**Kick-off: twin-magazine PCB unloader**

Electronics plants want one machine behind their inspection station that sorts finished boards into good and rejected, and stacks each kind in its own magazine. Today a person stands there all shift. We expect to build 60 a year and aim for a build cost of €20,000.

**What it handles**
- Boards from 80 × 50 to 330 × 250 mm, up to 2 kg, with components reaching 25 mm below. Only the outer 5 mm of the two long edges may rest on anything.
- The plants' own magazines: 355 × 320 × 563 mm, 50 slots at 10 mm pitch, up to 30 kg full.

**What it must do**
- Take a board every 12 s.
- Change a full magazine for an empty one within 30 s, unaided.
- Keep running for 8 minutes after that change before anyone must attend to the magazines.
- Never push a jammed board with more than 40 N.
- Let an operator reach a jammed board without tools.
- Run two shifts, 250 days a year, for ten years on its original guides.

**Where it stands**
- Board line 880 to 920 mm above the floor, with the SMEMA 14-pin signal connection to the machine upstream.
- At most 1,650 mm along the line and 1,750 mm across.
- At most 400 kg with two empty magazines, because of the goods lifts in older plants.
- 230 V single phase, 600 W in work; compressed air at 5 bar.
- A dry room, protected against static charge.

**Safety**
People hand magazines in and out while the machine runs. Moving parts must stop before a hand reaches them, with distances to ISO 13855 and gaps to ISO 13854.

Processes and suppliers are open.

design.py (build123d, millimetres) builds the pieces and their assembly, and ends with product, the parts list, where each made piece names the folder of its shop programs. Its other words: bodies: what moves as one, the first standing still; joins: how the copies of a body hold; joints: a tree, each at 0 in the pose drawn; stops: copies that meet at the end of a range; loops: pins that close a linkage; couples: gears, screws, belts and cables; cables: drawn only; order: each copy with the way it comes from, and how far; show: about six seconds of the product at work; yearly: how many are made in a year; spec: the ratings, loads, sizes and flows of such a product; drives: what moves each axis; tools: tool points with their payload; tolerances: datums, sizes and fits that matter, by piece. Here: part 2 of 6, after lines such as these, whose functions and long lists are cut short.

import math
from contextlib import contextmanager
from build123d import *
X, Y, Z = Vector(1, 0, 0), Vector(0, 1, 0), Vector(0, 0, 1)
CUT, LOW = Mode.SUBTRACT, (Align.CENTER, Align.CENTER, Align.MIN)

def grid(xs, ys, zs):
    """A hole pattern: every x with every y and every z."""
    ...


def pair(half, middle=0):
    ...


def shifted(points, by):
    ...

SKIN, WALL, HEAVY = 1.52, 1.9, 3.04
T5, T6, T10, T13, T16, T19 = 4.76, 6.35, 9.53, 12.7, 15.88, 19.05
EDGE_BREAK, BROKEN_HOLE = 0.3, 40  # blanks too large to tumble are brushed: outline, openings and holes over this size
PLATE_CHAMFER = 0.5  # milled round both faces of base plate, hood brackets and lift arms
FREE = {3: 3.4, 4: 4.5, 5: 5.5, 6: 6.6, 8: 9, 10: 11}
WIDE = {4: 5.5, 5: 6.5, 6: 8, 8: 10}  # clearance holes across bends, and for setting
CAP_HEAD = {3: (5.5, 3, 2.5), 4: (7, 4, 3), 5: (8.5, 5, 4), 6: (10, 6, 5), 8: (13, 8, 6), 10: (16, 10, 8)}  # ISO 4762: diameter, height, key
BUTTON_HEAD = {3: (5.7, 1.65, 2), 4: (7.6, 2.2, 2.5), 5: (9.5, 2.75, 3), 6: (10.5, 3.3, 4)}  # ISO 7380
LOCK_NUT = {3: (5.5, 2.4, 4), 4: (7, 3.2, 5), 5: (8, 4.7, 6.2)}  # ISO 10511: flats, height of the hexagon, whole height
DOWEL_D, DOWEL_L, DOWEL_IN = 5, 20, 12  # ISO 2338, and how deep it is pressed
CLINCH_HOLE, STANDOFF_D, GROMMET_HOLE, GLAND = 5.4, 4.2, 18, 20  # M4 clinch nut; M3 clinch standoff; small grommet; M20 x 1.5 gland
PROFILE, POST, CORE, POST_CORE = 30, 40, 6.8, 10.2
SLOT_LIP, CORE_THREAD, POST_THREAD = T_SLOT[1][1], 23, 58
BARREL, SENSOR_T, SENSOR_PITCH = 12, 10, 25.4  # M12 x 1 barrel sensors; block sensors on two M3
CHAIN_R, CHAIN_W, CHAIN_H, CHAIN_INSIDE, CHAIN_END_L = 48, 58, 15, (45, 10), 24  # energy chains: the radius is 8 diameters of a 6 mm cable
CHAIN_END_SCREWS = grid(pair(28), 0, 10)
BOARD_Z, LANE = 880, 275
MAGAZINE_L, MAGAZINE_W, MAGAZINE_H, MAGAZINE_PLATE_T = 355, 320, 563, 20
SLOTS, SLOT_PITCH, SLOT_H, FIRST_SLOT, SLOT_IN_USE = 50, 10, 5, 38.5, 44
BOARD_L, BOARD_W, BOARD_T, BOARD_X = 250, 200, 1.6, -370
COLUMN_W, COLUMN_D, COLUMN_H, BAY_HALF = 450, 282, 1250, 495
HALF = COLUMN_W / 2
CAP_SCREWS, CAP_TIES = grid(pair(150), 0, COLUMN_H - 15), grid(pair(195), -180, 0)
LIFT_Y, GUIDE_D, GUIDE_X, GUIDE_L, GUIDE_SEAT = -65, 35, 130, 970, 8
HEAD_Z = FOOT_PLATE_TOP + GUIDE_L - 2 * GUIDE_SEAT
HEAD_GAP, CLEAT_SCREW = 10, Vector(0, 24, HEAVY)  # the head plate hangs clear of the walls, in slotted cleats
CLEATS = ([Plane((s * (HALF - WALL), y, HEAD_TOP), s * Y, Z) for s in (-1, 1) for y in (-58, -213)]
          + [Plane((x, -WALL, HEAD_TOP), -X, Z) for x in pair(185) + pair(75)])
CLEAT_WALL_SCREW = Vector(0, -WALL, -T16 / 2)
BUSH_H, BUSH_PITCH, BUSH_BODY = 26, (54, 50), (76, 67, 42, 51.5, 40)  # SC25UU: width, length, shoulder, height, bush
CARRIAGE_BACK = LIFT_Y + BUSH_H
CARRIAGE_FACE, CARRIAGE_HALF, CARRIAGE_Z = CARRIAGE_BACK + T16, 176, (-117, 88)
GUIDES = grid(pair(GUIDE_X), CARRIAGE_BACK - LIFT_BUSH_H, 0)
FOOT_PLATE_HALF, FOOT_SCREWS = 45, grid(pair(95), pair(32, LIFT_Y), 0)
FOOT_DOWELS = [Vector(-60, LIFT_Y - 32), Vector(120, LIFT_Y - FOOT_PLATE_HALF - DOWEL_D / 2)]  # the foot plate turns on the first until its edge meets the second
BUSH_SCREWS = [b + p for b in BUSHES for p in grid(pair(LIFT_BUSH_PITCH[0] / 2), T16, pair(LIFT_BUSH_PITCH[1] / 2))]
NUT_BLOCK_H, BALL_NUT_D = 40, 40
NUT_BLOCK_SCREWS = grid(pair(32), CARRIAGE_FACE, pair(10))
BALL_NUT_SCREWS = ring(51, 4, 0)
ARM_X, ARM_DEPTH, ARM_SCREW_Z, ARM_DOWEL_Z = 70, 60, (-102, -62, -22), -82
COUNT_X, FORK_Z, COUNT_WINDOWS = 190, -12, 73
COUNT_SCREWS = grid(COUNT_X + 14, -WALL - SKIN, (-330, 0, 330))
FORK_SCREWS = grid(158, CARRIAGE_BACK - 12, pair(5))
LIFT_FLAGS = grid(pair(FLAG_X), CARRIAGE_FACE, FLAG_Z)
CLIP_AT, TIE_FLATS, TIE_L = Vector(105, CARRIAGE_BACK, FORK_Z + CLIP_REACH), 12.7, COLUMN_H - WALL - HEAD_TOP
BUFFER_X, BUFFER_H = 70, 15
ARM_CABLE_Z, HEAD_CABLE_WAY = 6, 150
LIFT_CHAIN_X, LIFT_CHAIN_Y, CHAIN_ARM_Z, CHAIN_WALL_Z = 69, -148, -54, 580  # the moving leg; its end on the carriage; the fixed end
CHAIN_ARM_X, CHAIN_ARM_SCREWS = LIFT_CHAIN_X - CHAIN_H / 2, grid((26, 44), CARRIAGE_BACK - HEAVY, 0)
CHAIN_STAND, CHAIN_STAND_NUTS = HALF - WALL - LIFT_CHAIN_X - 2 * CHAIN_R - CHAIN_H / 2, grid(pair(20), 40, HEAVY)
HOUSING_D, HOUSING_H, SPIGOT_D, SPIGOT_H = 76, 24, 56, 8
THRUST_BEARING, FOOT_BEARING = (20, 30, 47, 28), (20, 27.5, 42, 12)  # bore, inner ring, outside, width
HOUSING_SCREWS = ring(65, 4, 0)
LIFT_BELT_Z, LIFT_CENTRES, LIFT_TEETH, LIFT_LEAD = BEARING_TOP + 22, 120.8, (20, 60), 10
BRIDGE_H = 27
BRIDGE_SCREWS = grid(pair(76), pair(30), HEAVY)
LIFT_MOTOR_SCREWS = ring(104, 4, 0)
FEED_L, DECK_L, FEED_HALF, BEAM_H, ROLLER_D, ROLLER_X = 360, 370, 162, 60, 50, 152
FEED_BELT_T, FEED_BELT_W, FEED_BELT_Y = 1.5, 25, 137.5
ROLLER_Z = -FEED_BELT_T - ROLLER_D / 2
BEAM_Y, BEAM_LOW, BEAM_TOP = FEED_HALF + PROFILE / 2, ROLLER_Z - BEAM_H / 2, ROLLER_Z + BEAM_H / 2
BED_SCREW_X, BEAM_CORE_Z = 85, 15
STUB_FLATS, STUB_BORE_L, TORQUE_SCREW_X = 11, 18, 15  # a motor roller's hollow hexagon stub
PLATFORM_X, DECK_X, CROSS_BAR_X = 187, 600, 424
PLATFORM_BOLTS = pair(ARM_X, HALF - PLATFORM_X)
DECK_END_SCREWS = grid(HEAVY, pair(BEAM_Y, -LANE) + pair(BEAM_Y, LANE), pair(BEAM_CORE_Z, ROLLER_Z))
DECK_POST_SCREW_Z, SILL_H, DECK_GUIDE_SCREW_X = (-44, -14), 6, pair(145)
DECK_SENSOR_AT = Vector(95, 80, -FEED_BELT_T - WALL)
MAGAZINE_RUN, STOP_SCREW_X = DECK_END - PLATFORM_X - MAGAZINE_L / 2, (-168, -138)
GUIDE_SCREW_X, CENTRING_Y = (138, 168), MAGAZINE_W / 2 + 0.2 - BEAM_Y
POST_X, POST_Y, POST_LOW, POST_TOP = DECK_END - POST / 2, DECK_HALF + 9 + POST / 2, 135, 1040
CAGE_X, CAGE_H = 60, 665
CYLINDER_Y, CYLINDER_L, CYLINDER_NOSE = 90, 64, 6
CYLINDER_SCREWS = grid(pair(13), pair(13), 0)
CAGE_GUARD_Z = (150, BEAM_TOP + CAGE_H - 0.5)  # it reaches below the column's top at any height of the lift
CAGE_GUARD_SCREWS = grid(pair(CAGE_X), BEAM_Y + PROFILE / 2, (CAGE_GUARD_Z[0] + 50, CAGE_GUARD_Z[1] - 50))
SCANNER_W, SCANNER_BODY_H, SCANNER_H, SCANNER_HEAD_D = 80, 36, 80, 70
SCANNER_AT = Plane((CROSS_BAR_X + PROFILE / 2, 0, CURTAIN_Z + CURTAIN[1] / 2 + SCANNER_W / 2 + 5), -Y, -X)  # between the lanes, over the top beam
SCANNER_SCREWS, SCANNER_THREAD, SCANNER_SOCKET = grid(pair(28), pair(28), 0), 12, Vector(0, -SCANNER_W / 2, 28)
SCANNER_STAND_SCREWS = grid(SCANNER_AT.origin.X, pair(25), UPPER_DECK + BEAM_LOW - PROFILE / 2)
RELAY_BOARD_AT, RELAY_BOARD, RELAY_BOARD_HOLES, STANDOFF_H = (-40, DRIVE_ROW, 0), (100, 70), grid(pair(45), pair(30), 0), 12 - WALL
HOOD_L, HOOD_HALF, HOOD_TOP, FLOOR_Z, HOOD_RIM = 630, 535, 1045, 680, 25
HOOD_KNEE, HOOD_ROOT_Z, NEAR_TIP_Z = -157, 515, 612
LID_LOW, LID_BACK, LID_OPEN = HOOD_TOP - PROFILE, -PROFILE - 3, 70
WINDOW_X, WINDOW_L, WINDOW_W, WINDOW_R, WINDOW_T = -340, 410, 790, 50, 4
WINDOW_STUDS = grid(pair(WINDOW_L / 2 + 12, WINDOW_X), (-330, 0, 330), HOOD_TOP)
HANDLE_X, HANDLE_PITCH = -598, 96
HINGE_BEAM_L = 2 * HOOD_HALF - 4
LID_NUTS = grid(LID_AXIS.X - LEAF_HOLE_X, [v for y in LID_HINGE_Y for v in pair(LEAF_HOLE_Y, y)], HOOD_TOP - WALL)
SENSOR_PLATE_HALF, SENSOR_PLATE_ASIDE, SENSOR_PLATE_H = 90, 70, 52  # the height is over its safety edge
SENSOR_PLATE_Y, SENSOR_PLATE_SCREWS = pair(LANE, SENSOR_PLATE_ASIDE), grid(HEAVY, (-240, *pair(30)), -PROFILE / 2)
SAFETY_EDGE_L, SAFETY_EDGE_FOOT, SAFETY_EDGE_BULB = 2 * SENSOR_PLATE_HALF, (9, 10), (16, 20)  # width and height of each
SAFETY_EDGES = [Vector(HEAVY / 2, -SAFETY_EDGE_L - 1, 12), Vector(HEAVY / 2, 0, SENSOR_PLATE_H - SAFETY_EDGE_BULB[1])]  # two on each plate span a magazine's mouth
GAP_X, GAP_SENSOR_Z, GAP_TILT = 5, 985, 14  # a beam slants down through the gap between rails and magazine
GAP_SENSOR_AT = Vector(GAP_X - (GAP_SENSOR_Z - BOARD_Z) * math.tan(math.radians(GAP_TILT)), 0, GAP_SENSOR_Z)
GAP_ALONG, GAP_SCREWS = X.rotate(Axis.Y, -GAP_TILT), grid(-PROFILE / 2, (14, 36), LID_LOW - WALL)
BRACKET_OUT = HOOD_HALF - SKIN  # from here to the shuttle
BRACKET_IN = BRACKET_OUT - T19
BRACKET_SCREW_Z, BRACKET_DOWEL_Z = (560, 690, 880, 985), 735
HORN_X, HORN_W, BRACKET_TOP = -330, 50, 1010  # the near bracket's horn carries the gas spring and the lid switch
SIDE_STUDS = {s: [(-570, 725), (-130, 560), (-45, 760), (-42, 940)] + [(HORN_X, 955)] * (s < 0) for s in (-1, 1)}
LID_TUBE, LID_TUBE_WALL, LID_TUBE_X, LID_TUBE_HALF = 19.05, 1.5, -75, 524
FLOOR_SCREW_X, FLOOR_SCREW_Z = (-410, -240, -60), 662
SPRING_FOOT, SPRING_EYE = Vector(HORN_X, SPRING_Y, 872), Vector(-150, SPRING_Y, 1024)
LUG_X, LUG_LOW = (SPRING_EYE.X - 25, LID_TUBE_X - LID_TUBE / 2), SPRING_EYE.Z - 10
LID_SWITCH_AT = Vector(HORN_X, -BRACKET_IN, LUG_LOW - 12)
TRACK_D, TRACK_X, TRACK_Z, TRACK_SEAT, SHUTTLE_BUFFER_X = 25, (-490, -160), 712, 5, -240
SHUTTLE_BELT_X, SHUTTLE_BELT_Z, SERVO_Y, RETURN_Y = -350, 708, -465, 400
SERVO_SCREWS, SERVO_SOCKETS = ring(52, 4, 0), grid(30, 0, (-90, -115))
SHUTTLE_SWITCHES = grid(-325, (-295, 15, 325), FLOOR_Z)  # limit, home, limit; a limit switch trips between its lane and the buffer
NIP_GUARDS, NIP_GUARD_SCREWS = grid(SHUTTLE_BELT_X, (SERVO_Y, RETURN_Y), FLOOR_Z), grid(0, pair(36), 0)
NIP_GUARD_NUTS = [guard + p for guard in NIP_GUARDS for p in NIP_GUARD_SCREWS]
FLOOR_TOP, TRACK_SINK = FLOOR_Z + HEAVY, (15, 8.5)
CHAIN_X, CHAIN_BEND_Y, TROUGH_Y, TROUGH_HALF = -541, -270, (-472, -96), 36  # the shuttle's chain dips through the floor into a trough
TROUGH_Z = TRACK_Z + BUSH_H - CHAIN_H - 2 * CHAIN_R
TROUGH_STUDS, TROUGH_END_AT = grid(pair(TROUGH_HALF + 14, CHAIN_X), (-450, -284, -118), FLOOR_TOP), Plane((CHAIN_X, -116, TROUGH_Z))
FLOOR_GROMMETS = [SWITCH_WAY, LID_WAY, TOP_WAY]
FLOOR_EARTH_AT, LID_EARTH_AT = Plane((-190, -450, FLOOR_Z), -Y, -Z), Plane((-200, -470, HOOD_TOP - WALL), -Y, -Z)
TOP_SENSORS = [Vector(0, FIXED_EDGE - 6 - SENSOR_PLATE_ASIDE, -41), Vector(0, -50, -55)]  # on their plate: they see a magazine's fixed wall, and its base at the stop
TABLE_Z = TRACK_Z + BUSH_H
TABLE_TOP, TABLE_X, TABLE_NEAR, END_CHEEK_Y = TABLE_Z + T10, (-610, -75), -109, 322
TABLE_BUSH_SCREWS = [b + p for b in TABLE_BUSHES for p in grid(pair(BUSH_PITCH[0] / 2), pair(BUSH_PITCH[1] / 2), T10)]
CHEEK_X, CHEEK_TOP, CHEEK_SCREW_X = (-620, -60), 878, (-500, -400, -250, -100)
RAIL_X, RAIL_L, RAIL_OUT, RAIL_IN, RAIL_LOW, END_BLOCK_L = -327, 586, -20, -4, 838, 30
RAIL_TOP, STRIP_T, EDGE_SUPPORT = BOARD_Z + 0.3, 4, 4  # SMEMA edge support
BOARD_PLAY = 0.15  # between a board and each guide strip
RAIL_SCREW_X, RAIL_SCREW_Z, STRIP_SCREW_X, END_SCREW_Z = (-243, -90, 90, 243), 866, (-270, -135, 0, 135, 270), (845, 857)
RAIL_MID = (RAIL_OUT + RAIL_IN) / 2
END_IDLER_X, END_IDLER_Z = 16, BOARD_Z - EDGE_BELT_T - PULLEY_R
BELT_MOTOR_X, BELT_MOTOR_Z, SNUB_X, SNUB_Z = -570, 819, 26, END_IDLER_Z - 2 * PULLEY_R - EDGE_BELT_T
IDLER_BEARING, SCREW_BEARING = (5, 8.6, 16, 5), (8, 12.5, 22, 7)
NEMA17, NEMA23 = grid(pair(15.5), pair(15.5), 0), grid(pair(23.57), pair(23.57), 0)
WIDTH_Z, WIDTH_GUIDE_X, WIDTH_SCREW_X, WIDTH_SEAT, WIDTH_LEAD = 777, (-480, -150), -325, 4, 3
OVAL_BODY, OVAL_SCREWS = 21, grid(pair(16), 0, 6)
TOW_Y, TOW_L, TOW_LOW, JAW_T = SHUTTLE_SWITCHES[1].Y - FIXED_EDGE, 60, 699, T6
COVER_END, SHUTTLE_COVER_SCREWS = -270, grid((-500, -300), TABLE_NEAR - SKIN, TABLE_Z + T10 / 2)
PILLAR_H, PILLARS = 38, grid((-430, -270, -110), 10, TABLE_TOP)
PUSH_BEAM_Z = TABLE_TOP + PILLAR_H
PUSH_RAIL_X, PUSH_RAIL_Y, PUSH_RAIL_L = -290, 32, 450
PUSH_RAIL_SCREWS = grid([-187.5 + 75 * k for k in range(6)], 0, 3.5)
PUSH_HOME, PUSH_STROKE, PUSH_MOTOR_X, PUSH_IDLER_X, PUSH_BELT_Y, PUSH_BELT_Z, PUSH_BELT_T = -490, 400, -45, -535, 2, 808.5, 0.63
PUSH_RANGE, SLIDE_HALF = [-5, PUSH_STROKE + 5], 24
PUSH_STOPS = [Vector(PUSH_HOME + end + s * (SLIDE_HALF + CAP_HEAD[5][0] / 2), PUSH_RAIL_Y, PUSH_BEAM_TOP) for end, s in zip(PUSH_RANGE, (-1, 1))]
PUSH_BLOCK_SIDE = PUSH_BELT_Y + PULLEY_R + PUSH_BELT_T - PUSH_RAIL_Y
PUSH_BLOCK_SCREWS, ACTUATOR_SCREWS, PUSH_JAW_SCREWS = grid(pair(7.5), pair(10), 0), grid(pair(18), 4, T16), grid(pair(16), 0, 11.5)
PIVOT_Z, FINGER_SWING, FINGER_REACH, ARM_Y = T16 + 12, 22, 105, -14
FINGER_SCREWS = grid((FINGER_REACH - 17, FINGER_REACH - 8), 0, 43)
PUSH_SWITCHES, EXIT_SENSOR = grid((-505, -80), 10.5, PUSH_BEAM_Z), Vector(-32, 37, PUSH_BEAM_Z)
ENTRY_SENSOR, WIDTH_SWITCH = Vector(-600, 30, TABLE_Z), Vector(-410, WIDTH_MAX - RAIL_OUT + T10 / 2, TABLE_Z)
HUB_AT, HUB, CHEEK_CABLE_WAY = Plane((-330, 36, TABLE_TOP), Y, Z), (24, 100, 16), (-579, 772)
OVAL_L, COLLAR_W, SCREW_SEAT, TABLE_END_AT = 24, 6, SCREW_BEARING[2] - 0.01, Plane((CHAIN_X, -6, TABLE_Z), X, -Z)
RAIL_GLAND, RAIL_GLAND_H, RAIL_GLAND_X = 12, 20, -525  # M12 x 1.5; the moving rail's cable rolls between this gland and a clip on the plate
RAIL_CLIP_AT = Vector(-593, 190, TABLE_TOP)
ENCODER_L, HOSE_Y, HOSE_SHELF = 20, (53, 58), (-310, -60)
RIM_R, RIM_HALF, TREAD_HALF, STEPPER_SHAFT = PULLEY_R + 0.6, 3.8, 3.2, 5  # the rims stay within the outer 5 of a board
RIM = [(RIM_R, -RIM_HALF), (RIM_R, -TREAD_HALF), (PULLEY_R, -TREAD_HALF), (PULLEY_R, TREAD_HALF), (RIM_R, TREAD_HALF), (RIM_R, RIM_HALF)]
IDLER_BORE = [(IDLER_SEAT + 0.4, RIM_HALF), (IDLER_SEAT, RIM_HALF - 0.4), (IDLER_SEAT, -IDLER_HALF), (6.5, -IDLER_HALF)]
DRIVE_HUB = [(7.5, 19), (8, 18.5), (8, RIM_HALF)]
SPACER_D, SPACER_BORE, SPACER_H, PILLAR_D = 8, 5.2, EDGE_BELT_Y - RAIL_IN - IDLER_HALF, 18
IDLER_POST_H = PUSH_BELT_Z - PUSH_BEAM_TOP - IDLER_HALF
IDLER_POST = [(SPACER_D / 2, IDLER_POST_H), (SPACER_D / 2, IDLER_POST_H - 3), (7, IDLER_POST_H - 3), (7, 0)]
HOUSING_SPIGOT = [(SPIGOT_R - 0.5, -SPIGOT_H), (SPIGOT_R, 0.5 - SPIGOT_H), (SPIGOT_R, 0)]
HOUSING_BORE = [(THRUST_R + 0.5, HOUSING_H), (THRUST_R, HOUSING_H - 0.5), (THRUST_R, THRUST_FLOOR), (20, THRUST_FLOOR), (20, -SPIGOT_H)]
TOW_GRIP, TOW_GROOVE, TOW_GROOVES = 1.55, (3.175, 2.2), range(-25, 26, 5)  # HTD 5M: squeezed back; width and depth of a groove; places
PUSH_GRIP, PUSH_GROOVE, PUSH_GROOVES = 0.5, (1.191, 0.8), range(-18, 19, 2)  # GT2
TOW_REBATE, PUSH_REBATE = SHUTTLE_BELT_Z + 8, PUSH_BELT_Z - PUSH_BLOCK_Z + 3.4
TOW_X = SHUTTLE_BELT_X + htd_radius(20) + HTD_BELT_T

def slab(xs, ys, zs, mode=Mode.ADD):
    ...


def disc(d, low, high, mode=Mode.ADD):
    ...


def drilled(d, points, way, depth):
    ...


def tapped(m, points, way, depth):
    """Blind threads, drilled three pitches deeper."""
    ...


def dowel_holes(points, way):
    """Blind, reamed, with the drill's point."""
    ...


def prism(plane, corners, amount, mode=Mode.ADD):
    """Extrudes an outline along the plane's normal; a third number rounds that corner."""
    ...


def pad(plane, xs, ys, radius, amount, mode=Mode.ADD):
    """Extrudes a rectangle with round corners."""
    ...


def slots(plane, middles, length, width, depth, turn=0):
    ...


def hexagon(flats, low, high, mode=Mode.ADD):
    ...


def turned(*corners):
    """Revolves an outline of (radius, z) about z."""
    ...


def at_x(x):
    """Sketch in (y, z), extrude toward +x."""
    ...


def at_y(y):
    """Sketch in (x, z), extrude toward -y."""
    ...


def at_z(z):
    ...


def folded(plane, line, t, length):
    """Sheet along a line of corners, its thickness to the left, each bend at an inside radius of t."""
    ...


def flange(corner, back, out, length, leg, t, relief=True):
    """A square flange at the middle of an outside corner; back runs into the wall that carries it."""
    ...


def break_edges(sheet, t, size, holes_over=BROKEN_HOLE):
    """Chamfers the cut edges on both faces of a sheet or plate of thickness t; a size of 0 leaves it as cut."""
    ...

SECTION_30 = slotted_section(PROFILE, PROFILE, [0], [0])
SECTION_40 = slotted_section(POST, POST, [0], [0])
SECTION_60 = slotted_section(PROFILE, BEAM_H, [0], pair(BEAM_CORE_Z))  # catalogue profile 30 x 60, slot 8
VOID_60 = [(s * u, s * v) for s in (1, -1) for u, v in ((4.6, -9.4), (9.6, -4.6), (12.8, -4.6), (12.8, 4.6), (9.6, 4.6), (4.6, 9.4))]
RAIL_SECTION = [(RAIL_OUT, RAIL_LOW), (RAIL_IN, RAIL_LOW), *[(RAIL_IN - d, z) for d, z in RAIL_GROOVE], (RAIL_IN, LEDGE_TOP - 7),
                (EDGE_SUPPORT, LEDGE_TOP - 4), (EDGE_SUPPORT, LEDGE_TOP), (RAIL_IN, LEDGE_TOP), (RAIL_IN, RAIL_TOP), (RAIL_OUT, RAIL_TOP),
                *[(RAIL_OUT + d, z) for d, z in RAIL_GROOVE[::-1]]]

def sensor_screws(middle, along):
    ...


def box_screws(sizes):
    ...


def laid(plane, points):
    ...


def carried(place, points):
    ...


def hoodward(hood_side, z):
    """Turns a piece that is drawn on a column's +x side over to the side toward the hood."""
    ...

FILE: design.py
# Hood

def hood_bracket(s, edge):
    inner, outer = s * BRACKET_IN, s * BRACKET_OUT
    front, back = pair(HORN_W / 2, HORN_X)
    horn = [(back, 758, 20), (back, BRACKET_TOP, 5), (front, BRACKET_TOP, 5), (front, 758, 20)] * (s < 0)
    with BuildPart() as bracket:
        prism(at_y(inner), [(-600, FLOOR_Z + 2, 5), (HOOD_KNEE - 25, 538, 20), (0, 538), (0, BRACKET_TOP), (-62, BRACKET_TOP, 5),
                            (-62, 790, 20), (-110, 758, 20), *horn, (-600, 758, 5)], -s * T19)
        prism(at_y(inner), [(-370, 640, 10), (HOOD_KNEE - 18, 575, 10), (-50, 575, 10), (-50, 640, 10)], -s * T19, CUT)
        tapped(8, grid(0, (inner + outer) / 2, BRACKET_SCREW_Z), -X, 20)
        dowel_holes([(0, (inner + outer) / 2, BRACKET_DOWEL_Z)], -X)
        drilled(TRACK_D, grid(TRACK_X, inner, TRACK_Z), s * Y, TRACK_SEAT)
        drilled(FREE[8], grid(TRACK_X, inner, TRACK_Z), s * Y, T19)
        drilled(TRACK_SINK[0], grid(TRACK_X, outer, TRACK_Z), -s * Y, TRACK_SINK[1])
        drilled(6, grid(FLOOR_SCREW_X, inner, FLOOR_SCREW_Z) + grid(SHUTTLE_BUFFER_X, inner, TABLE_Z + T10 / 2), s * Y, T19)
        drilled(WIDE[5], [(x, inner, z) for x, z in SIDE_STUDS[s]], s * Y, T19)
        if s < 0:
            drilled(6, [(SPRING_FOOT.X, inner, SPRING_FOOT.Z)], -Y, T19)
            tapped(3, sensor_screws(LID_SWITCH_AT, X), -Y, 8)
        break_edges(bracket, T19, edge)
    return bracket.part


def make_near_hood_bracket(edge=PLATE_CHAMFER):
    return hood_bracket(-1, edge)


def make_far_hood_bracket(edge=PLATE_CHAMFER):
    return hood_bracket(1, edge)


def make_backing_bar():  # spreads the hood's pull over the column's wall
    with BuildPart() as bar:
        pad(at_x(0), pair(13), (BRACKET_SCREW_Z[0] - 18, BRACKET_SCREW_Z[-1] + 18), 3, T6)
        drilled(WIDE[8], grid(0, 0, (*BRACKET_SCREW_Z, BRACKET_DOWEL_Z)), X, T6)
    return bar.part


def make_hood_floor(edge=EDGE_BREAK):
    half = HOOD_HALF - HOOD_RIM - 1
    with BuildPart() as floor:
        folded(at_y(half), [(-HOOD_L, FLOOR_Z + HOOD_RIM), (-HOOD_L, FLOOR_Z), (-6, FLOOR_Z), (-6, FLOOR_Z + HOOD_RIM)], HEAVY, 2 * half)
        for s in (-1, 1):
            flange((-235, s * BRACKET_IN, FLOOR_TOP), -s * Y, -Z, 400, 34, HEAVY)
            drilled(WIDE[6], grid(FLOOR_SCREW_X, s * BRACKET_IN, FLOOR_SCREW_Z), -s * Y, HEAVY)
        servo = Vector(SHUTTLE_BELT_X, SERVO_Y, FLOOR_Z)
        drilled(40.3, [servo], Z, HEAVY)
        drilled(FREE[5], shifted(SERVO_SCREWS, servo), Z, HEAVY)
        slots(at_z(FLOOR_Z), [(SHUTTLE_BELT_X, RETURN_Y)], 20, FREE[8], HEAVY, 90)  # tensions the belt
        drilled(BARREL, SHUTTLE_SWITCHES, Z, HEAVY)
        pad(at_z(FLOOR_Z), pair(TROUGH_HALF - 2, CHAIN_X), (TROUGH_Y[0], -160), 5, HEAVY, CUT)  # way of the chain
        drilled(4, TROUGH_STUDS, -Z, HEAVY)
        drilled(GROMMET_HOLE, FLOOR_GROMMETS, -Z, HEAVY)
        drilled(CLINCH_HOLE, NIP_GUARD_NUTS, Z, HEAVY)
        drilled(5, [FLOOR_EARTH_AT.origin], Z, HEAVY)
        break_edges(floor, HEAVY, edge)
    return floor.part


def make_nip_guard():  # bridges a pulley of the shuttle's belt, one leg between the two runs
    with BuildPart() as guard:
        folded(at_x(-11), [(-42, 0), (-25, 0), (-25, 41), (25, 41), (25, 0), (42, 0)], WALL, 22)
        pad(at_z(41), pair(25), pair(21), 4, WALL)
        drilled(FREE[4], NIP_GUARD_SCREWS, Z, WALL)
    return guard.part


def make_chain_trough(edge=EDGE_BREAK):
    half = [(TROUGH_HALF + 23, FLOOR_Z), (TROUGH_HALF, FLOOR_Z), (TROUGH_HALF, TROUGH_Z)]
    with BuildPart() as trough:
        folded(at_y(TROUGH_Y[1]), [(CHAIN_X + s * x, z) for s in (1, -1) for x, z in half[::s]], WALL, TROUGH_Y[1] - TROUGH_Y[0])
        drilled(WIDE[4], TROUGH_STUDS, -Z, HEAVY + WALL)
        drilled(CLINCH_HOLE, laid(TROUGH_END_AT, CHAIN_END_SCREWS), -Z, CHAIN_H)
        break_edges(trough, WALL, edge)
    return trough.part


def make_gap_bracket():
    with BuildPart() as bracket:
        folded(at_x(1 - PROFILE), [(46, LID_LOW), (0, LID_LOW), (0, GAP_SENSOR_Z)], WALL, PROFILE - 2)
        pad(at_y(WALL), (GAP_SENSOR_AT.X - 20, -1), pair(12, GAP_SENSOR_Z), 3, WALL)
        drilled(WIDE[4], GAP_SCREWS, Z, WALL)
        drilled(3, sensor_screws(GAP_SENSOR_AT, GAP_ALONG), Y, WALL)
    return bracket.part


def hood_side(s, lower_edge, edge):
    with BuildPart() as side:
        prism(at_y(s * HOOD_HALF), [*lower_edge, (-0.5, LID_LOW - 2), (20 - HOOD_L, LID_LOW - 2), (18 - HOOD_L, LID_LOW), (-HOOD_L, LID_LOW)], s * SKIN)
        flange((-HOOD_L, s * HOOD_HALF, (FLOOR_Z + LID_LOW) / 2), X, -s * Y, LID_LOW - FLOOR_Z, HOOD_RIM, SKIN)
        drilled(5, [(x, s * HOOD_HALF, z) for x, z in SIDE_STUDS[s]], -s * Y, SKIN)
        break_edges(side, SKIN, edge)
    return side.part


def make_near_hood_side(edge=EDGE_BREAK):
    return hood_side(-1, [(-HOOD_L, NEAR_TIP_Z, 2), (HOOD_KNEE, HOOD_ROOT_Z), (-42, HOOD_ROOT_Z, 2), (-42, HOOD_ROOT_Z + 17, 8), (-0.5, HOOD_ROOT_Z + 17)], edge)


def make_far_hood_side(edge=EDGE_BREAK):
    return hood_side(1, [(-HOOD_L, FLOOR_Z), (15 - HOOD_L, FLOOR_Z), (HOOD_KNEE, HOOD_ROOT_Z), (-0.5, HOOD_ROOT_Z, 2)], edge)


def make_lid(edge=EDGE_BREAK):
    inset, middle, low = 2.5 * WALL, (LID_BACK - HOOD_L) / 2, HOOD_TOP - WALL
    with BuildPart() as lid:
        slab((inset - HOOD_L, LID_BACK - inset), pair(HOOD_HALF - inset), (low, HOOD_TOP))
        for x, s in ((-HOOD_L, 1), (LID_BACK, -1)):  # four skirts, with ears that close the corners
            flange((x, 0, HOOD_TOP), s * X, -Z, 2 * (HOOD_HALF - inset), PROFILE, WALL, relief=False)
            slab((x, x + s * WALL), pair(HOOD_HALF - WALL - 0.4), (LID_LOW, HOOD_TOP - inset))
            flange((middle, s * HOOD_HALF, HOOD_TOP), -s * Y, -Z, HOOD_L + LID_BACK - 2 * inset, PROFILE, WALL, relief=False)
            slab((-HOOD_L, LID_BACK), (s * HOOD_HALF, s * (HOOD_HALF - WALL)), (LID_LOW, HOOD_TOP - inset))
        pad(at_z(low), pair(WINDOW_L / 2, WINDOW_X), pair(WINDOW_W / 2), WINDOW_R, WALL, CUT)
        drilled(4, WINDOW_STUDS, -Z, WALL)
        drilled(5, [LID_EARTH_AT.origin], Z, WALL)
        drilled(CLINCH_HOLE, LID_NUTS, Z, WALL)
        drilled(FREE[4], grid(HANDLE_X, pair(HANDLE_PITCH / 2), low), Z, WALL)
        break_edges(lid, WALL, edge)
    return lid.part


def make_lid_tube():  # keeps the gas spring from twisting the lid
    with BuildPart() as tube:
        pad(at_z(-LID_TUBE_HALF), pair(LID_TUBE / 2), pair(LID_TUBE / 2), 2 * LID_TUBE_WALL, 2 * LID_TUBE_HALF)
        bore = pair(LID_TUBE / 2 - LID_TUBE_WALL)
        pad(at_z(-LID_TUBE_HALF), bore, bore, LID_TUBE_WALL, 2 * LID_TUBE_HALF, CUT)
    return tube.part


def make_lid_lug():  # one carries the gas spring, and one is the lid switch's target
    top, face = HOOD_TOP - WALL, -BRACKET_IN
    with BuildPart() as lug:
        pad(at_y(face), LUG_X, (LUG_LOW, top), 2, T6)
        drilled(6, [(SPRING_EYE.X, face, SPRING_EYE.Z)], -Y, T6)
    return lug.part


def make_window():
    with BuildPart() as window:
        pad(at_z(HOOD_TOP - WALL), pair(WINDOW_L / 2 + 24, WINDOW_X), pair(WINDOW_W / 2 + 15), 20, -WINDOW_T)
        drilled(WIDE[4], WINDOW_STUDS, -Z, WALL + WINDOW_T)  # room for the acrylic to grow
    return window.part


def profile_30(length, thread=CORE_THREAD):
    with BuildPart() as bar:
        prism(Plane.XY, SECTION_30, length)
        disc(CORE, 0, length, CUT)
        if thread:
            disc(8, 0, thread, CUT)
            disc(8, length - thread, length, CUT)
    return bar.part


def make_hinge_beam():
    return profile_30(HINGE_BEAM_L, thread=0)


def make_sensor_plate(edge=EDGE_BREAK):
    (wall, low), (wing, top) = TOP_SENSORS, SAFETY_EDGES
    with BuildPart() as plate:
        pad(at_x(0), pair(SENSOR_PLATE_HALF), (-PROFILE, top.Z), 4, HEAVY)
        pad(at_x(0), (wing.Y - SAFETY_EDGE_L / 2, 0), (-PROFILE, wing.Z), 4, HEAVY)  # a wing behind the hinge beam carries the lower safety edge
        pad(at_x(0), pair(20, low.Y), (low.Z - 13, 0), 4, HEAVY)
        pad(at_x(0), (wall.Y - 17.5, low.Y), (wall.Z - 13, -20), 4, HEAVY)  # an arm under the hinge beam reaches to the wall
        drilled(FREE[6], SENSOR_PLATE_SCREWS, -X, HEAVY)
        drilled(3, [p for sensor in TOP_SENSORS for p in sensor_screws(sensor, Y)], X, HEAVY)
        drilled(14, TOP_SENSORS, X, HEAVY)  # the sensors look through at the magazine
        slots(at_x(0), [(25, 17)], 60, 4, HEAVY)  # too narrow for a finger
        break_edges(plate, HEAVY, edge)
    return plate.part


# Lifts

def make_foot_plate():
    with BuildPart() as plate:
        pad(Plane.XY, pair(GUIDE_X + 30), pair(FOOT_PLATE_HALF, LIFT_Y), 5, T16)
        drilled(GUIDE_D, shifted(GUIDES, Z * T16), -Z, GUIDE_SEAT)
        for d, points in ((FREE[10], GUIDES), (FREE[6], FOOT_SCREWS), (DOWEL_D, FOOT_DOWELS[:1]), (36, [Y * LIFT_Y])):
            drilled(d, points, Z, T16)
        drilled(FOOT_BEARING[2], [(0, LIFT_Y, T16)], -Z, FOOT_BEARING[3] + 1)  # the bearing floats
        drilled(6, [(BUFFER_X, CARRIAGE_BACK + T16 / 2, 0)], Z, T16)
    return plate.part


def make_head_plate():
    half = HALF - HEAD_GAP
    with BuildPart() as plate:
        prism(Plane.XY, [(-half, -240, 5), (-49, -240, 5), (-49, -132, 10), (49, -132, 10), (49, -240, 5), (half, -240, 5),
                         (half, -HEAD_GAP, 5), (-half, -HEAD_GAP, 5)], T16)
        drilled(50, grid(pair(HEAD_CABLE_WAY), -HEAD_CABLE_WAY, 0), Z, T16)  # cable ways
        drilled(FREE[6], CAP_TIES, Z, T16)
        drilled(GUIDE_D, GUIDES, Z, GUIDE_SEAT)
        drilled(FREE[10], GUIDES, Z, T16)
        drilled(SPIGOT_D, [(0, LIFT_Y, 0)], Z, T16)
        drilled(6, shifted(HOUSING_SCREWS, Y * LIFT_Y) + shifted(BRIDGE_SCREWS, (0, LIFT_Y - LIFT_CENTRES, -HEAVY)), Z, T16)
        drilled(6, [(BUFFER_X, CARRIAGE_BACK + T16 / 2, 0)], Z, T16)
        drilled(6, [cleat.from_local_coords(CLEAT_SCREW) - Z * HEAD_Z for cleat in CLEATS], -Z, HEAVY + T16)
    return plate.part


def make_head_cleat():  # its slot takes up the column's width, and lets the lift be set plumb
    with BuildPart() as cleat:
        folded(at_x(-12), [(CLEAT_SCREW.Y + 13, HEAVY), (0, HEAVY), (0, -T16 - 2)], HEAVY, 24)
        slots(Plane.XY, [CLEAT_SCREW], 12, 7.5, HEAVY, 90)
        drilled(5, [CLEAT_WALL_SCREW], Y, WALL + HEAVY)
    return cleat.part


def make_carriage_plate():
    with BuildPart() as plate:
        pad(at_y(CARRIAGE_FACE), pair(CARRIAGE_HALF), CARRIAGE_Z, 5, T16)
        drilled(FREE[8], BUSH_SCREWS + NUT_BLOCK_SCREWS + grid(pair(ARM_X), CARRIAGE_FACE, ARM_SCREW_Z), -Y, T16)
        drilled(GLAND, grid(pair(ARM_X), CARRIAGE_FACE, ARM_CABLE_Z), -Y, T16)  # the gland goes into the one toward the hood
        drilled(8, LIFT_FLAGS, -Y, T16)
        drilled(DOWEL_D, grid(pair(ARM_X), CARRIAGE_FACE, ARM_DOWEL_Z), -Y, T16)
        for s in (-1, 1):  # clip, fork and chain arm go on the side toward the hood
            tapped(4, [(s * CLIP_AT.X, CLIP_AT.Y, CLIP_AT.Z)], Y, 8)
            tapped(3, carried(hoodward(s, FORK_Z), shifted(FORK_SCREWS, Y * 12)), Y, 9)
            tapped(4, carried(hoodward(s, CHAIN_ARM_Z), shifted(CHAIN_ARM_SCREWS, Y * HEAVY)), Y, 10)
    return plate.part


def make_nut_block():
    with BuildPart() as block:
        pad(Plane.XY, pair(42), pair(BUSH_H), 2, NUT_BLOCK_H)
        disc(BALL_NUT_D, 0, NUT_BLOCK_H, CUT)
        tapped(6, BALL_NUT_SCREWS, Z, 15)
        tapped(8, shifted(NUT_BLOCK_SCREWS, (0, -LIFT_Y - T16, NUT_BLOCK_H / 2)), -Y, 17)
    return block.part


def make_lift_arm(edge=PLATE_CHAMFER):
    lane, low = BAY_HALF - LANE, BEAM_LOW - ARM_DEPTH
    tip = lane + BEAM_Y + PROFILE / 2
    with BuildPart() as arm:
        prism(at_x(-T16 / 2), [(CARRIAGE_FACE, low), (100, low), (tip, BEAM_LOW - 42, 5), (tip, BEAM_LOW), (14, BEAM_LOW, 10), (14, -8, 8), (CARRIAGE_FACE, -8)], T16)
        break_edges(arm, T16, edge)
        tapped(8, grid(0, CARRIAGE_FACE, ARM_SCREW_Z), Y, 22)
        tapped(6, grid(0, pair(BEAM_Y, lane), BEAM_LOW), -Z, 20)
        dowel_holes([(0, CARRIAGE_FACE, ARM_DOWEL_Z)], Y)
    return arm.part


def make_bearing_housing():
    with BuildPart() as housing:
        turned(*HOUSING_SPIGOT, (HOUSING_D / 2, 0), (HOUSING_D / 2, HOUSING_H), *HOUSING_BORE)
        drilled(FREE[6], HOUSING_SCREWS, Z, HOUSING_H)
    return housing.part

def make_bearing_cap():
    with BuildPart() as cap:
        disc(HOUSING_D + 4, 0, HEAVY)
        disc(40, 0, HEAVY, CUT)
        drilled(FREE[6], HOUSING_SCREWS, Z, HEAVY)
    return cap.part


def make_motor_bridge():
    with BuildPart() as bridge:
        folded(at_y(50), [(-90, 0), (-55, 0), (-55, BRIDGE_H - HEAVY), (55, BRIDGE_H - HEAVY), (55, 0), (90, 0)], HEAVY, 100)
        disc(83.3, 0, BRIDGE_H, CUT)
        drilled(FREE[6], LIFT_MOTOR_SCREWS, Z, BRIDGE_H)
        slots(Plane.XY, BRIDGE_SCREWS, 16, 7.5, HEAVY, 90)  # tension the belt
    return bridge.part


def make_count_bar():  # from deck to deck; the lift creeps the last window and stops on its edge
    length = (COUNT_WINDOWS + 1.5) * SLOT_PITCH
    with BuildPart() as bar:
        folded(at_z(-length / 2), [(COUNT_X + 22, -WALL), (COUNT_X, -WALL), (COUNT_X, -36)], SKIN, length)
        slots(at_y(-WALL), [(p.X, p.Z) for p in COUNT_SCREWS], FREE[4] + 6, FREE[4], SKIN, 90)  # set the slots to the rails' height
        with BuildSketch(at_x(COUNT_X)), Locations((-28, 0)), GridLocations(0, SLOT_PITCH, 1, COUNT_WINDOWS):
            Rectangle(10, SLOT_PITCH / 2)
        extrude(amount=SKIN, mode=CUT)
    return bar.part


CHAIN_ARM_END = Plane((CHAIN_ARM_X, LIFT_CHAIN_Y, 0), Y, X)


def make_chain_arm():  # carries the chain's moving end
    with BuildPart() as arm:
        folded(at_z(-CHAIN_END_L / 2), [(CHAIN_ARM_X, LIFT_CHAIN_Y - 38), (CHAIN_ARM_X, CARRIAGE_BACK), (17, CARRIAGE_BACK)], HEAVY, CHAIN_END_L)
        drilled(FREE[4], CHAIN_ARM_SCREWS, Y, HEAVY)
        drilled(4, laid(CHAIN_ARM_END, CHAIN_END_SCREWS), -X, CHAIN_H)
    return arm.part


def make_chain_stand():  # holds the chain's fixed end off the wall, clear of the cables there
    with BuildPart() as stand:
        folded(at_x(-38), [(52, HEAVY), (18, HEAVY), (18, CHAIN_STAND), (-CHAIN_END_L / 2, CHAIN_STAND)], HEAVY, 76)
        drilled(WIDE[4], CHAIN_STAND_NUTS, -Z, HEAVY)
        drilled(4, laid(at_z(CHAIN_STAND), CHAIN_END_SCREWS), -Z, CHAIN_H)
    return stand.part


# Magazine conveyors, cages and decks

def roller_holes(motor_x):
    """Across a beam, as (mouths, way, diameter, depth)."""
    return [(grid(pair(ROLLER_X), -PROFILE / 2, 0), Y, FREE[8], PROFILE), (grid(pair(TORQUE_SCREW_X, motor_x), -PROFILE / 2, 0), Y, FREE[5], PROFILE)]


PLATFORM_BEAM_HOLES = roller_holes(ROLLER_X) + [(grid(xs, 0, BEAM_H / 2), -Z, d, BEAM_H) for xs, d in ((pair(CAGE_X), FREE[8]), (PLATFORM_BOLTS, 7))]
DECK_BEAM_HOLES = roller_holes(-ROLLER_X) + [(grid(CROSS_BAR_X - DECK_X, 0, BEAM_H / 2), -Z, 7, BEAM_H)]


def feed_beam(length, holes):
    with BuildPart() as beam:
        prism(at_x(-length / 2), SECTION_60, length)
        prism(at_x(-length / 2), VOID_60, length, CUT)
        chamfer(beam.edges().filter_by(Axis.X, reverse=True), EDGE_BREAK)  # the sawn ends are brushed
        drilled(CORE, grid(-length / 2, 0, pair(BEAM_CORE_Z)), X, length)
        for mouths, way, d, depth in holes:
            drilled(d, mouths, way, depth)
    return beam.part


def make_platform_beam():
    return feed_beam(FEED_L, PLATFORM_BEAM_HOLES)


def make_torque_plate():  # keeps a motor roller's stub from turning
    with BuildPart() as plate:
        pad(Plane.XY, pair(TORQUE_SCREW_X + 8), pair(13), 3, T6)
        hexagon(STUB_FLATS + 0.2, 0, T6, CUT)
        drilled(5, grid(pair(TORQUE_SCREW_X), 0, 0), Z, T6)
    return plate.part


def make_magazine_stop():
    face, tail = -MAGAZINE_L / 2, STOP_SCREW_X[1] + 10
    with BuildPart() as stop:
        prism(at_z(-T5 / 2), [(face - 7, -37, 2), (face, -37, 2), (face, CENTRING_Y, 1), (tail - 15, CENTRING_Y, 10),
                              (tail, -12, 2), (tail, 14, 3), (face - 7, 14, 3)], T5)
        drilled(WIDE[4], grid(STOP_SCREW_X, 0, T5 / 2), -Z, T5)
    return stop.part


def make_magazine_guide():  # with the stops' cheeks it centres the magazine in its lane; set in its wide holes
    head, tail = GUIDE_SCREW_X[0] - 10, GUIDE_SCREW_X[1] + 10
    with BuildPart() as guide:
        prism(at_z(-T5 / 2), [(head, -12, 2), (head + 15, CENTRING_Y, 10), (tail - 15, CENTRING_Y, 10), (tail, -12, 2), (tail, 14, 3), (head, 14, 3)], T5)
        drilled(WIDE[4], grid(GUIDE_SCREW_X, 0, T5 / 2), -Z, T5)
    return guide.part


def make_deck_beam():
    with BuildPart() as beam:
        add(feed_beam(DECK_L, DECK_BEAM_HOLES))
        drilled(8, grid(DECK_L / 2, 0, pair(BEAM_CORE_Z)), -X, CORE_THREAD)
    return beam.part


def make_deck_guide(edge=EDGE_BREAK):  # leads in a magazine that is set down up to 15 aside
    corner = Vector(-PROFILE / 2 - 2, 0)
    with BuildPart() as guide:
        folded(at_x(-130), [corner + (X * 36).rotate(Axis.Z, 60), corner, (14, 0)], SKIN, 260)
        pad(Plane.XY, pair(DECK_GUIDE_SCREW_X[1] + 11), (-9, 14), 3, SKIN)
        drilled(WIDE[4], grid(DECK_GUIDE_SCREW_X, 0, 0), Z, SKIN)
        break_edges(guide, SKIN, edge)
    return guide.part


def make_feed_bed(edge=EDGE_BREAK):
    half = ROLLER_X - ROLLER_D / 2 - 4
    with BuildPart() as bed:
        folded(at_x(-half), [(FEED_HALF, -54), (FEED_HALF, -FEED_BELT_T), (-FEED_HALF, -FEED_BELT_T), (-FEED_HALF, -54)], WALL, 2 * half)
        drilled(WIDE[6], grid(pair(BED_SCREW_X), -FEED_HALF, ROLLER_Z - BEAM_CORE_Z), Y, 2 * FEED_HALF)
        drilled(14, [DECK_SENSOR_AT], Z, WALL)  # on the decks a sensor looks up through it
        drilled(3, sensor_screws(DECK_SENSOR_AT, X), Z, WALL)
        break_edges(bed, WALL, edge)
    return bed.part


def make_cage_post():
    return profile_30(CAGE_H)


def make_cage_roof(edge=EDGE_BREAK):
    with BuildPart() as roof:
        pad(Plane.XY, pair(CAGE_X + PROFILE / 2 + 2), pair(BEAM_Y + PROFILE / 2 + 2), 4, T10)
        drilled(FREE[8], grid(pair(CAGE_X), pair(BEAM_Y), 0), Z, T10)
        drilled(FREE[5], [p + Y * y for y in pair(CYLINDER_Y) for p in CYLINDER_SCREWS], Z, T10)
        break_edges(roof, T10, edge)
    return roof.part


def make_cage_guard(edge=EDGE_BREAK):  # shuts the cage toward its column, flush with the roof, so no hand gets under the roof's edge
    with BuildPart() as guard:
        pad(at_y(CAGE_GUARD_SCREWS[0].Y), pair(CAGE_X + PROFILE / 2), CAGE_GUARD_Z, 3, -WALL)
        drilled(WIDE[4], CAGE_GUARD_SCREWS, Y, WALL)
        break_edges(guard, WALL, edge)
    return guard.part


def make_clamp_bar():
    with BuildPart() as bar:
        pad(Plane.XY, pair(20), pair(150), 5, T13)
        drilled(FREE[6], grid(0, pair(CYLINDER_Y), 0), Z, T13)
        drilled(11, grid(0, pair(CYLINDER_Y), 0), Z, 6.7)
    return bar.part


def make_cross_bar():
    return profile_30(2 * BAY_HALF)


def make_scanner_stand():
    x, _, z = SCANNER_AT.origin
    with BuildPart() as stand:
        pad(at_x(x), pair(SCANNER_W / 2), (SCANNER_STAND_SCREWS[0].Z - PROFILE / 2, z + SCANNER_W / 2), 5, T6)
        drilled(FREE[6], SCANNER_STAND_SCREWS, X, T6)
        drilled(WIDE[5], laid(SCANNER_AT, SCANNER_SCREWS), X, T6)
    return stand.part


def make_rear_post():
    with BuildPart() as post:
        prism(Plane.XY, SECTION_40, POST_TOP - POST_LOW)
        disc(POST_CORE, 0, POST_TOP - POST_LOW, CUT)
        disc(12, 0, POST_THREAD, CUT)
    return post.part


def make_post_shoe():
    with BuildPart() as shoe:
        pad(Plane.XY, pair(POST / 2), pair(POST / 2), 3, -T6)
        disc(13, -T6, 0, CUT)
    return shoe.part


def make_deck_end_plate(edge=EDGE_BREAK):  # its low, round sill stops a magazine, which is then tipped and drawn out over it
    half = POST_Y + POST / 2 - 5
    with BuildPart() as plate:
        folded(at_y(half), [(22, SILL_H), (0, SILL_H), (0, BEAM_LOW)], HEAVY, 2 * half)
        drilled(WIDE[8], DECK_END_SCREWS, -X, HEAVY)
        drilled(WIDE[6], grid(0, pair(POST_Y), DECK_POST_SCREW_Z), X, HEAVY)
        break_edges(plate, HEAVY, edge)
    return plate.part


# Shuttle

def make_shuttle_plate(edge=EDGE_BREAK):
    with BuildPart() as plate:
        pad(at_z(TABLE_Z), TABLE_X, (TABLE_NEAR, END_CHEEK_Y + T10), 5, T10)
        for xs in ((-570, -385), (-280, -115)):
            pad(at_z(TABLE_Z), xs, (105, 225), 15, T10, CUT)
        pad(at_z(TABLE_Z), pair(24, CHAIN_X), (7, 30), 4, T10, CUT)  # cable ways
        drilled(14, [ENTRY_SENSOR + (12, 30, 0)], Z, T10)
        drilled(4, laid(HUB_AT, box_screws(HUB)), -Z, 2 + T10)
        drilled(4, laid(TABLE_END_AT, CHAIN_END_SCREWS), Z, CHAIN_H + T10)
        drilled(4, [RAIL_CLIP_AT], -Z, T10)
        drilled(FREE[8], TABLE_BUSH_SCREWS, -Z, T10)
        drilled(FREE[5], grid(CHEEK_SCREW_X, (RAIL_OUT - T10 / 2, END_CHEEK_Y + T10 / 2), TABLE_Z), Z, T10)
        drilled(FREE[6], grid(TOW_X + T16 / 2, pair(10, TOW_Y), TABLE_Z), Z, T10)
        drilled(6, PILLARS, -Z, T10)
        drilled(BARREL, [ENTRY_SENSOR, WIDTH_SWITCH], Z, T10)
        tapped(4, shifted(SHUTTLE_COVER_SCREWS, Y * SKIN), Y, 10)
        break_edges(plate, T10, edge)
    return plate.part


def rail_cheek(low):
    """The plate that carries a rail and its belt motor, from y = 0 to its thickness."""
    motor = Plane((BELT_MOTOR_X, 0, BELT_MOTOR_Z), X, Y)
    with BuildPart() as cheek:
        pad(at_y(T10), CHEEK_X, (low, CHEEK_TOP), 4, T10)
        slots(at_y(T10), [CHEEK_CABLE_WAY], 30, 14, T10)  # cable way
        drilled(FREE[5], grid([RAIL_X + x for x in RAIL_SCREW_X], 0, RAIL_SCREW_Z), Y, T10)
        drilled(22.2, [motor.origin], Y, T10)  # NEMA 17
        drilled(FREE[3], laid(motor, NEMA17), Y, T10)
    return cheek.part


def make_fixed_cheek(edge=EDGE_BREAK):
    motor = Plane((WIDTH_SCREW_X, 0, WIDTH_Z), X, Y)
    with BuildPart() as cheek:
        add(rail_cheek(TABLE_TOP))
        drilled(38.3, [motor.origin], Y, T10)  # NEMA 23
        drilled(4, laid(motor, NEMA23), Y, T10)
        drilled(12, grid(WIDTH_GUIDE_X, T10, WIDTH_Z), -Y, WIDTH_SEAT)
        drilled(FREE[6], grid(WIDTH_GUIDE_X, 0, WIDTH_Z), Y, T10)
        tapped(5, grid(CHEEK_SCREW_X, T10 / 2, TABLE_TOP), Z, 12)
        break_edges(cheek, T10, edge)
    return cheek.part


def make_moving_cheek(edge=EDGE_BREAK):
    seats = grid((*WIDTH_GUIDE_X, WIDTH_SCREW_X), 0, WIDTH_Z)
    with BuildPart() as cheek:
        add(rail_cheek(TABLE_TOP + 10))
        drilled(OVAL_BODY, seats, Y, T10)
        drilled(4, [seat + X * p.X for seat in seats for p in OVAL_SCREWS], Y, T10)
        drilled(RAIL_GLAND, [(RAIL_GLAND_X, 0, CHEEK_CABLE_WAY[1])], Y, T10)
        break_edges(cheek, T10, edge)
    return cheek.part


def make_end_cheek():
    with BuildPart() as cheek:
        pad(at_y(T10), (CHEEK_SCREW_X[0] - 15, CHEEK_SCREW_X[-1] + 15), (TABLE_TOP, WIDTH_Z + 19), 4, T10)
        drilled(12, grid(WIDTH_GUIDE_X, 0, WIDTH_Z), Y, WIDTH_SEAT)
        drilled(FREE[6], grid(WIDTH_GUIDE_X, 0, WIDTH_Z), Y, T10)
        drilled(SCREW_SEAT, [(WIDTH_SCREW_X, 0, WIDTH_Z)], Y, SCREW_BEARING[3])
        drilled(17, [(WIDTH_SCREW_X, 0, WIDTH_Z)], Y, T10)
        tapped(5, grid(CHEEK_SCREW_X, T10 / 2, TABLE_TOP), Z, 12)
    return cheek.part


def make_motor_cover(edge=EDGE_BREAK):
    outside, top = TABLE_NEAR - SKIN, 846
    depth = RAIL_OUT - T10 - 3 - outside
    with BuildPart() as cover:
        slab((TABLE_X[0], COVER_END), (outside, TABLE_NEAR), (TABLE_Z, 838))
        folded(at_x(TABLE_X[0] + 5), [(RAIL_OUT - T10 - 1, top), (outside, top), (outside, 830)], SKIN, COVER_END - TABLE_X[0] - 10)
        for x, s in ((TABLE_X[0], 1), (COVER_END, -1)):
            flange((x, outside, 794), s * X, Y, 88, depth, SKIN)
            slab((x, x + s * SKIN), (outside + 4, outside + depth), (830, top - SKIN - 0.4))  # ears close the corners
        slab((TABLE_X[0], COVER_END), (outside + 4, RAIL_OUT - T10 - 1), (top - SKIN, top))
        drilled(FREE[4], SHUTTLE_COVER_SCREWS, Y, SKIN)
        break_edges(cover, SKIN, edge)
    return cover.part


def make_rail():
    snubs = pair(SNUB_X, BELT_MOTOR_X - RAIL_X) + pair(SNUB_X, RAIL_X - BELT_MOTOR_X)  # at both ends, so that one rail serves both sides
    with BuildPart() as rail:
        prism(at_x(-RAIL_L / 2), RAIL_SECTION, RAIL_L)
        drilled(5, grid(RAIL_SCREW_X, RAIL_OUT, RAIL_SCREW_Z) + grid(snubs, RAIL_OUT, SNUB_Z), Y, RAIL_IN - RAIL_OUT)
        tapped(3, grid(STRIP_SCREW_X, RAIL_MID, RAIL_TOP), -Z, 8)
        for s in (-1, 1):
            tapped(4, grid(s * RAIL_L / 2, RAIL_MID, END_SCREW_Z), -s * X, 12)
    return rail.part


def make_guide_strip():  # flared at the entry, and straight to the very end, so that a pushed board stays square
    entry, end = -RAIL_L / 2, RAIL_L / 2 + END_BLOCK_L
    with BuildPart() as strip:
        prism(at_z(-STRIP_T / 2), [(entry, RAIL_OUT), (end, RAIL_OUT), (end, -BOARD_PLAY), (entry + 20, -BOARD_PLAY), (entry, -3)], STRIP_T)
        drilled(4, grid(STRIP_SCREW_X, RAIL_MID, -STRIP_T / 2), Z, STRIP_T)
    return strip.part


def make_rail_end_block():
    half = (RAIL_IN - RAIL_OUT) / 2
    with BuildPart() as block:
        pad(at_y(half), (0, END_BLOCK_L), (RAIL_LOW - 8, RAIL_TOP), 1.5, 2 * half)
        drilled(DOWEL_D, [(END_IDLER_X, -half, END_IDLER_Z)], Y, 2 * half)  # reamed for the idler's dowel
        drilled(FREE[4], grid(0, 0, END_SCREW_Z), X, END_BLOCK_L)
        drilled(8, grid(END_BLOCK_L, 0, END_SCREW_Z), -X, 5)
    return block.part


def make_idler_pulley():
    with BuildPart() as pulley:
        turned((IDLER_BORE[-1][0], -RIM_HALF), *RIM, *IDLER_BORE)
    return pulley.part


def make_belt_drive_pulley():
    with BuildPart() as pulley:
        turned((STEPPER_SHAFT / 2, -RIM_HALF), *RIM, *DRIVE_HUB[::-1], (STEPPER_SHAFT / 2, DRIVE_HUB[0][1]))
        drilled(3, [(0, 0, 13)], X, 8)
    return pulley.part


def spacer(outside, bore, length):
    with BuildPart() as sleeve:
        disc(outside, 0, length)
        disc(bore, 0, length, CUT)
    return sleeve.part


def make_idler_spacer():
    return spacer(SPACER_D, SPACER_BORE, SPACER_H)


def make_idler_post():  # one carries the pusher's idler, and two the screws that stop its slide
    with BuildPart() as post:
        turned(*IDLER_POST, (SPACER_BORE / 2, 0), (SPACER_BORE / 2, IDLER_POST_H))
    return post.part


def make_pusher_pillar():
    return spacer(PILLAR_D, FREE[6], PILLAR_H)


def make_tow_block():  # joins the shuttle to its belt
    with BuildPart() as block:
        pad(at_x(0), pair(TOW_L / 2), (TOW_LOW, TABLE_Z), 2, T16)
        drilled(5, grid(0, pair(22), SHUTTLE_BELT_Z + 16), X, T16)
        tapped(6, grid(T16 / 2, pair(10), TABLE_Z), -Z, 13)
    return block.part


def make_shuttle_belt_clamp():
    with BuildPart() as clamp:
        pad(at_x(0), pair(TOW_L / 2), (TOW_LOW, TABLE_Z - 3), 2, -JAW_T)
        slab((0, -TOW_GRIP), pair(TOW_L / 2), (TOW_LOW, TOW_REBATE), CUT)
        width, depth = TOW_GROOVE
        slots(at_x(0), [(y, TOW_LOW) for y in TOW_GROOVES], 2 * (TOW_REBATE - TOW_LOW) + width, width, -TOW_GRIP - depth, 90)
        drilled(FREE[5], grid(0, pair(22), SHUTTLE_BELT_Z + 16), -X, JAW_T)
    return clamp.part


# Pusher

def make_pusher_beam():
    motor = Vector(PUSH_MOTOR_X, PUSH_BELT_Y, PUSH_BEAM_Z)
    back, front, edge, lip = PUSH_IDLER_X - 16, PUSH_MOTOR_X + 25, 49, HOSE_Y[1] + 6
    spans = zip(HOSE_SHELF, pair(14, WIDTH_GUIDE_X[1]))  # the hoses roll on a shelf, parted for a width bush
    shelf = [corner for a, b in map(sorted, spans) for corner in ((a, edge), (a, lip, 3), (b, lip, 3), (b, edge))]
    with BuildPart() as beam:
        prism(at_z(PUSH_BEAM_Z), [(back, RAIL_OUT + 1, 4), (front, RAIL_OUT + 1, 4), (front, edge, 4), *shelf[::-1], (back, edge, 4)], T6)
        drilled(22.2, [motor], Z, T6)  # NEMA 17
        drilled(FREE[3], shifted(NEMA17, motor), Z, T6)
        drilled(FREE[6], shifted(PILLARS, Z * PILLAR_H), Z, T6)
        slots(at_z(PUSH_BEAM_Z), [(PUSH_IDLER_X, PUSH_BELT_Y)], 12, WIDE[5], T6)  # tensions the belt
        drilled(5, PUSH_STOPS, -Z, T6)
        drilled(3, [(PUSH_RAIL_X + p.X, PUSH_RAIL_Y, PUSH_BEAM_Z) for p in PUSH_RAIL_SCREWS], Z, T6)
        drilled(BARREL, [*PUSH_SWITCHES, EXIT_SENSOR], Z, T6)
    return beam.part


def make_pusher_slide():
    with BuildPart() as block:
        pad(Plane.XY, pair(SLIDE_HALF), (PUSH_BLOCK_SIDE, 16), 2, T16)
        drilled(FREE[3], PUSH_BLOCK_SCREWS, Z, T16)
        drilled(6.5, shifted(PUSH_BLOCK_SCREWS, Z * T16), -Z, 3.1)
        drilled(4, ACTUATOR_SCREWS, -Z, T16)
        tapped(3, shifted(PUSH_JAW_SCREWS, Y * PUSH_BLOCK_SIDE), Y, 8)
    return block.part


def make_pusher_belt_clamp():
    with BuildPart() as clamp:
        pad(at_y(0), pair(21), (0, T16), 2, JAW_T)
        slab(pair(21), (0, -PUSH_GRIP), (0, PUSH_REBATE), CUT)
        width, depth = PUSH_GROOVE
        slots(at_y(0), [(x, 0) for x in PUSH_GROOVES], 2 * PUSH_REBATE + width, width, PUSH_GRIP + depth, 90)
        drilled(FREE[3], PUSH_JAW_SCREWS, -Y, JAW_T)
    return clamp.part


def make_pusher_arm():
    """Drawn raised, about its pivot; its heel then bears on the slide and takes the push."""
    tip = FINGER_REACH - 2
    with BuildPart() as arm:
        prism(at_y(T6), [(-12, -4, 1), (-23, -5, 2), (-23, -12, 1), (-14, -12, 1), (-6, -8, 4), (8, -8, 4),
                         (tip, 36, 2), (tip, 50, 2), (tip - 22, 50, 4), (0, 9, 8), (-12, 9, 4)], T6)
        drilled(6, [(0, 0, 0)], Y, T6)
        drilled(3, [(0, T6 / 2, 0)], -X, 12)
        drilled(FREE[3], FINGER_SCREWS, Y, T6)
    return arm.part


def make_pusher_tip():
    with BuildPart() as tip:
        pad(at_y(T6), (FINGER_REACH - 23, FINGER_REACH), (36, 51), 1.5, -12)
        drilled(3, shifted(FINGER_SCREWS, Y * T6), Y, 12)
    return tip.part


# Line interface board

def make_relay_board():
    with BuildPart() as board:
        slab(pair(RELAY_BOARD[0] / 2), pair(RELAY_BOARD[1] / 2), (0, BOARD_T))
        drilled(3.2, RELAY_BOARD_HOLES, Z, BOARD_T)
    return board.part


# Standard parts

def shank(m, length):
    return [(0, -length), (m / 2 - 0.4, -length), (m / 2, 0.4 - length), (m / 2, 0)]


def make_cap_screw(m, length):
    d, h, key = CAP_HEAD[m]
    with BuildPart() as screw:
        turned(*shank(m, length), (d / 2, 0), (d / 2, h), (0, h))
        hexagon(key, 0.45 * h, h, CUT)
    return screw.part


def make_button_screw(m, length):
    d, h, key = BUTTON_HEAD[m]
    with BuildPart() as screw:
        turned(*shank(m, length), (d / 2, 0), (d / 2, 0.2 * h), (0.3 * d, h), (0, h))
        hexagon(key, 0.35 * h, h, CUT)
    return screw.part


def make_set_screw(m, length):
    with BuildPart() as screw:
        turned(*shank(m, length), (0, 0))
        hexagon(m / 2, -2, 0, CUT)
    return screw.part


def make_shoulder_screw():  # ISO 7379
    with BuildPart() as screw:
        turned(*shank(6, 9), (3.98, 0), (3.98, 16), (6.5, 16), (6.5, 21.5), (0, 21.5))
        hexagon(4, 18, 21.5, CUT)
    return screw.part


def make_nut(m, flats, height):
    with BuildPart() as nut:
        hexagon(flats, 0, height)
        disc(m, 0, height, CUT)
    return nut.part


def make_nylon_insert_nut(m):
    flats, body, height = LOCK_NUT[m]
    with BuildPart() as nut:
        hexagon(flats, 0, body)
        turned((0, body), (0.47 * flats, body), (0.4 * flats, height), (0, height))
        disc(m, 0, height, CUT)
    return nut.part


def make_clinch_nut():
    with BuildPart() as nut:
        turned((2, -0.9), (CLINCH_HOLE / 2, -0.9), (CLINCH_HOLE / 2, 0), (3.95, 0), (3.95, 2), (2, 2))
    return nut.part


def make_press_stud(m, length):
    with BuildPart() as stud:
        disc(m, 0, length)
    return stud.part


def make_dowel():
    with BuildPart() as dowel:
        disc(DOWEL_D, 0, DOWEL_L)
        chamfer(dowel.edges().filter_by(GeomType.CIRCLE), 0.4)
    return dowel.part


def make_slot_nut(m):
    with BuildPart() as nut:
        prism(at_x(-10), [(-7, -SLOT_LIP), (7, -SLOT_LIP), (7, -4.6), (4, -7.7), (-4, -7.7), (-7, -4.6)], 20)
        disc(m, -8, 0, CUT)
    return nut.part


def make_profile_cap(size, core, t):
    with BuildPart() as cap:
        pad(Plane.XY, pair(size / 2), pair(size / 2), 2, t)
        disc(core + 0.04, -8, 0)
    return cap.part


def make_key(size):  # DIN 6885 A
    with BuildPart() as key:
        with BuildSketch(Plane.YZ):
            SlotOverall(20, size, rotation=90)
        extrude(amount=size)
    return key.part


def keyway(shaft, size, z):
    slots(at_x(shaft / 2 - 0.6 * size), [(0, z)], 20, size, size, 90)


def make_inner_ring(sizes):
    return spacer(sizes[1], sizes[0], sizes[3])


def make_outer_ring(sizes):
    return spacer(sizes[2], sizes[1] + 0.1, sizes[3])
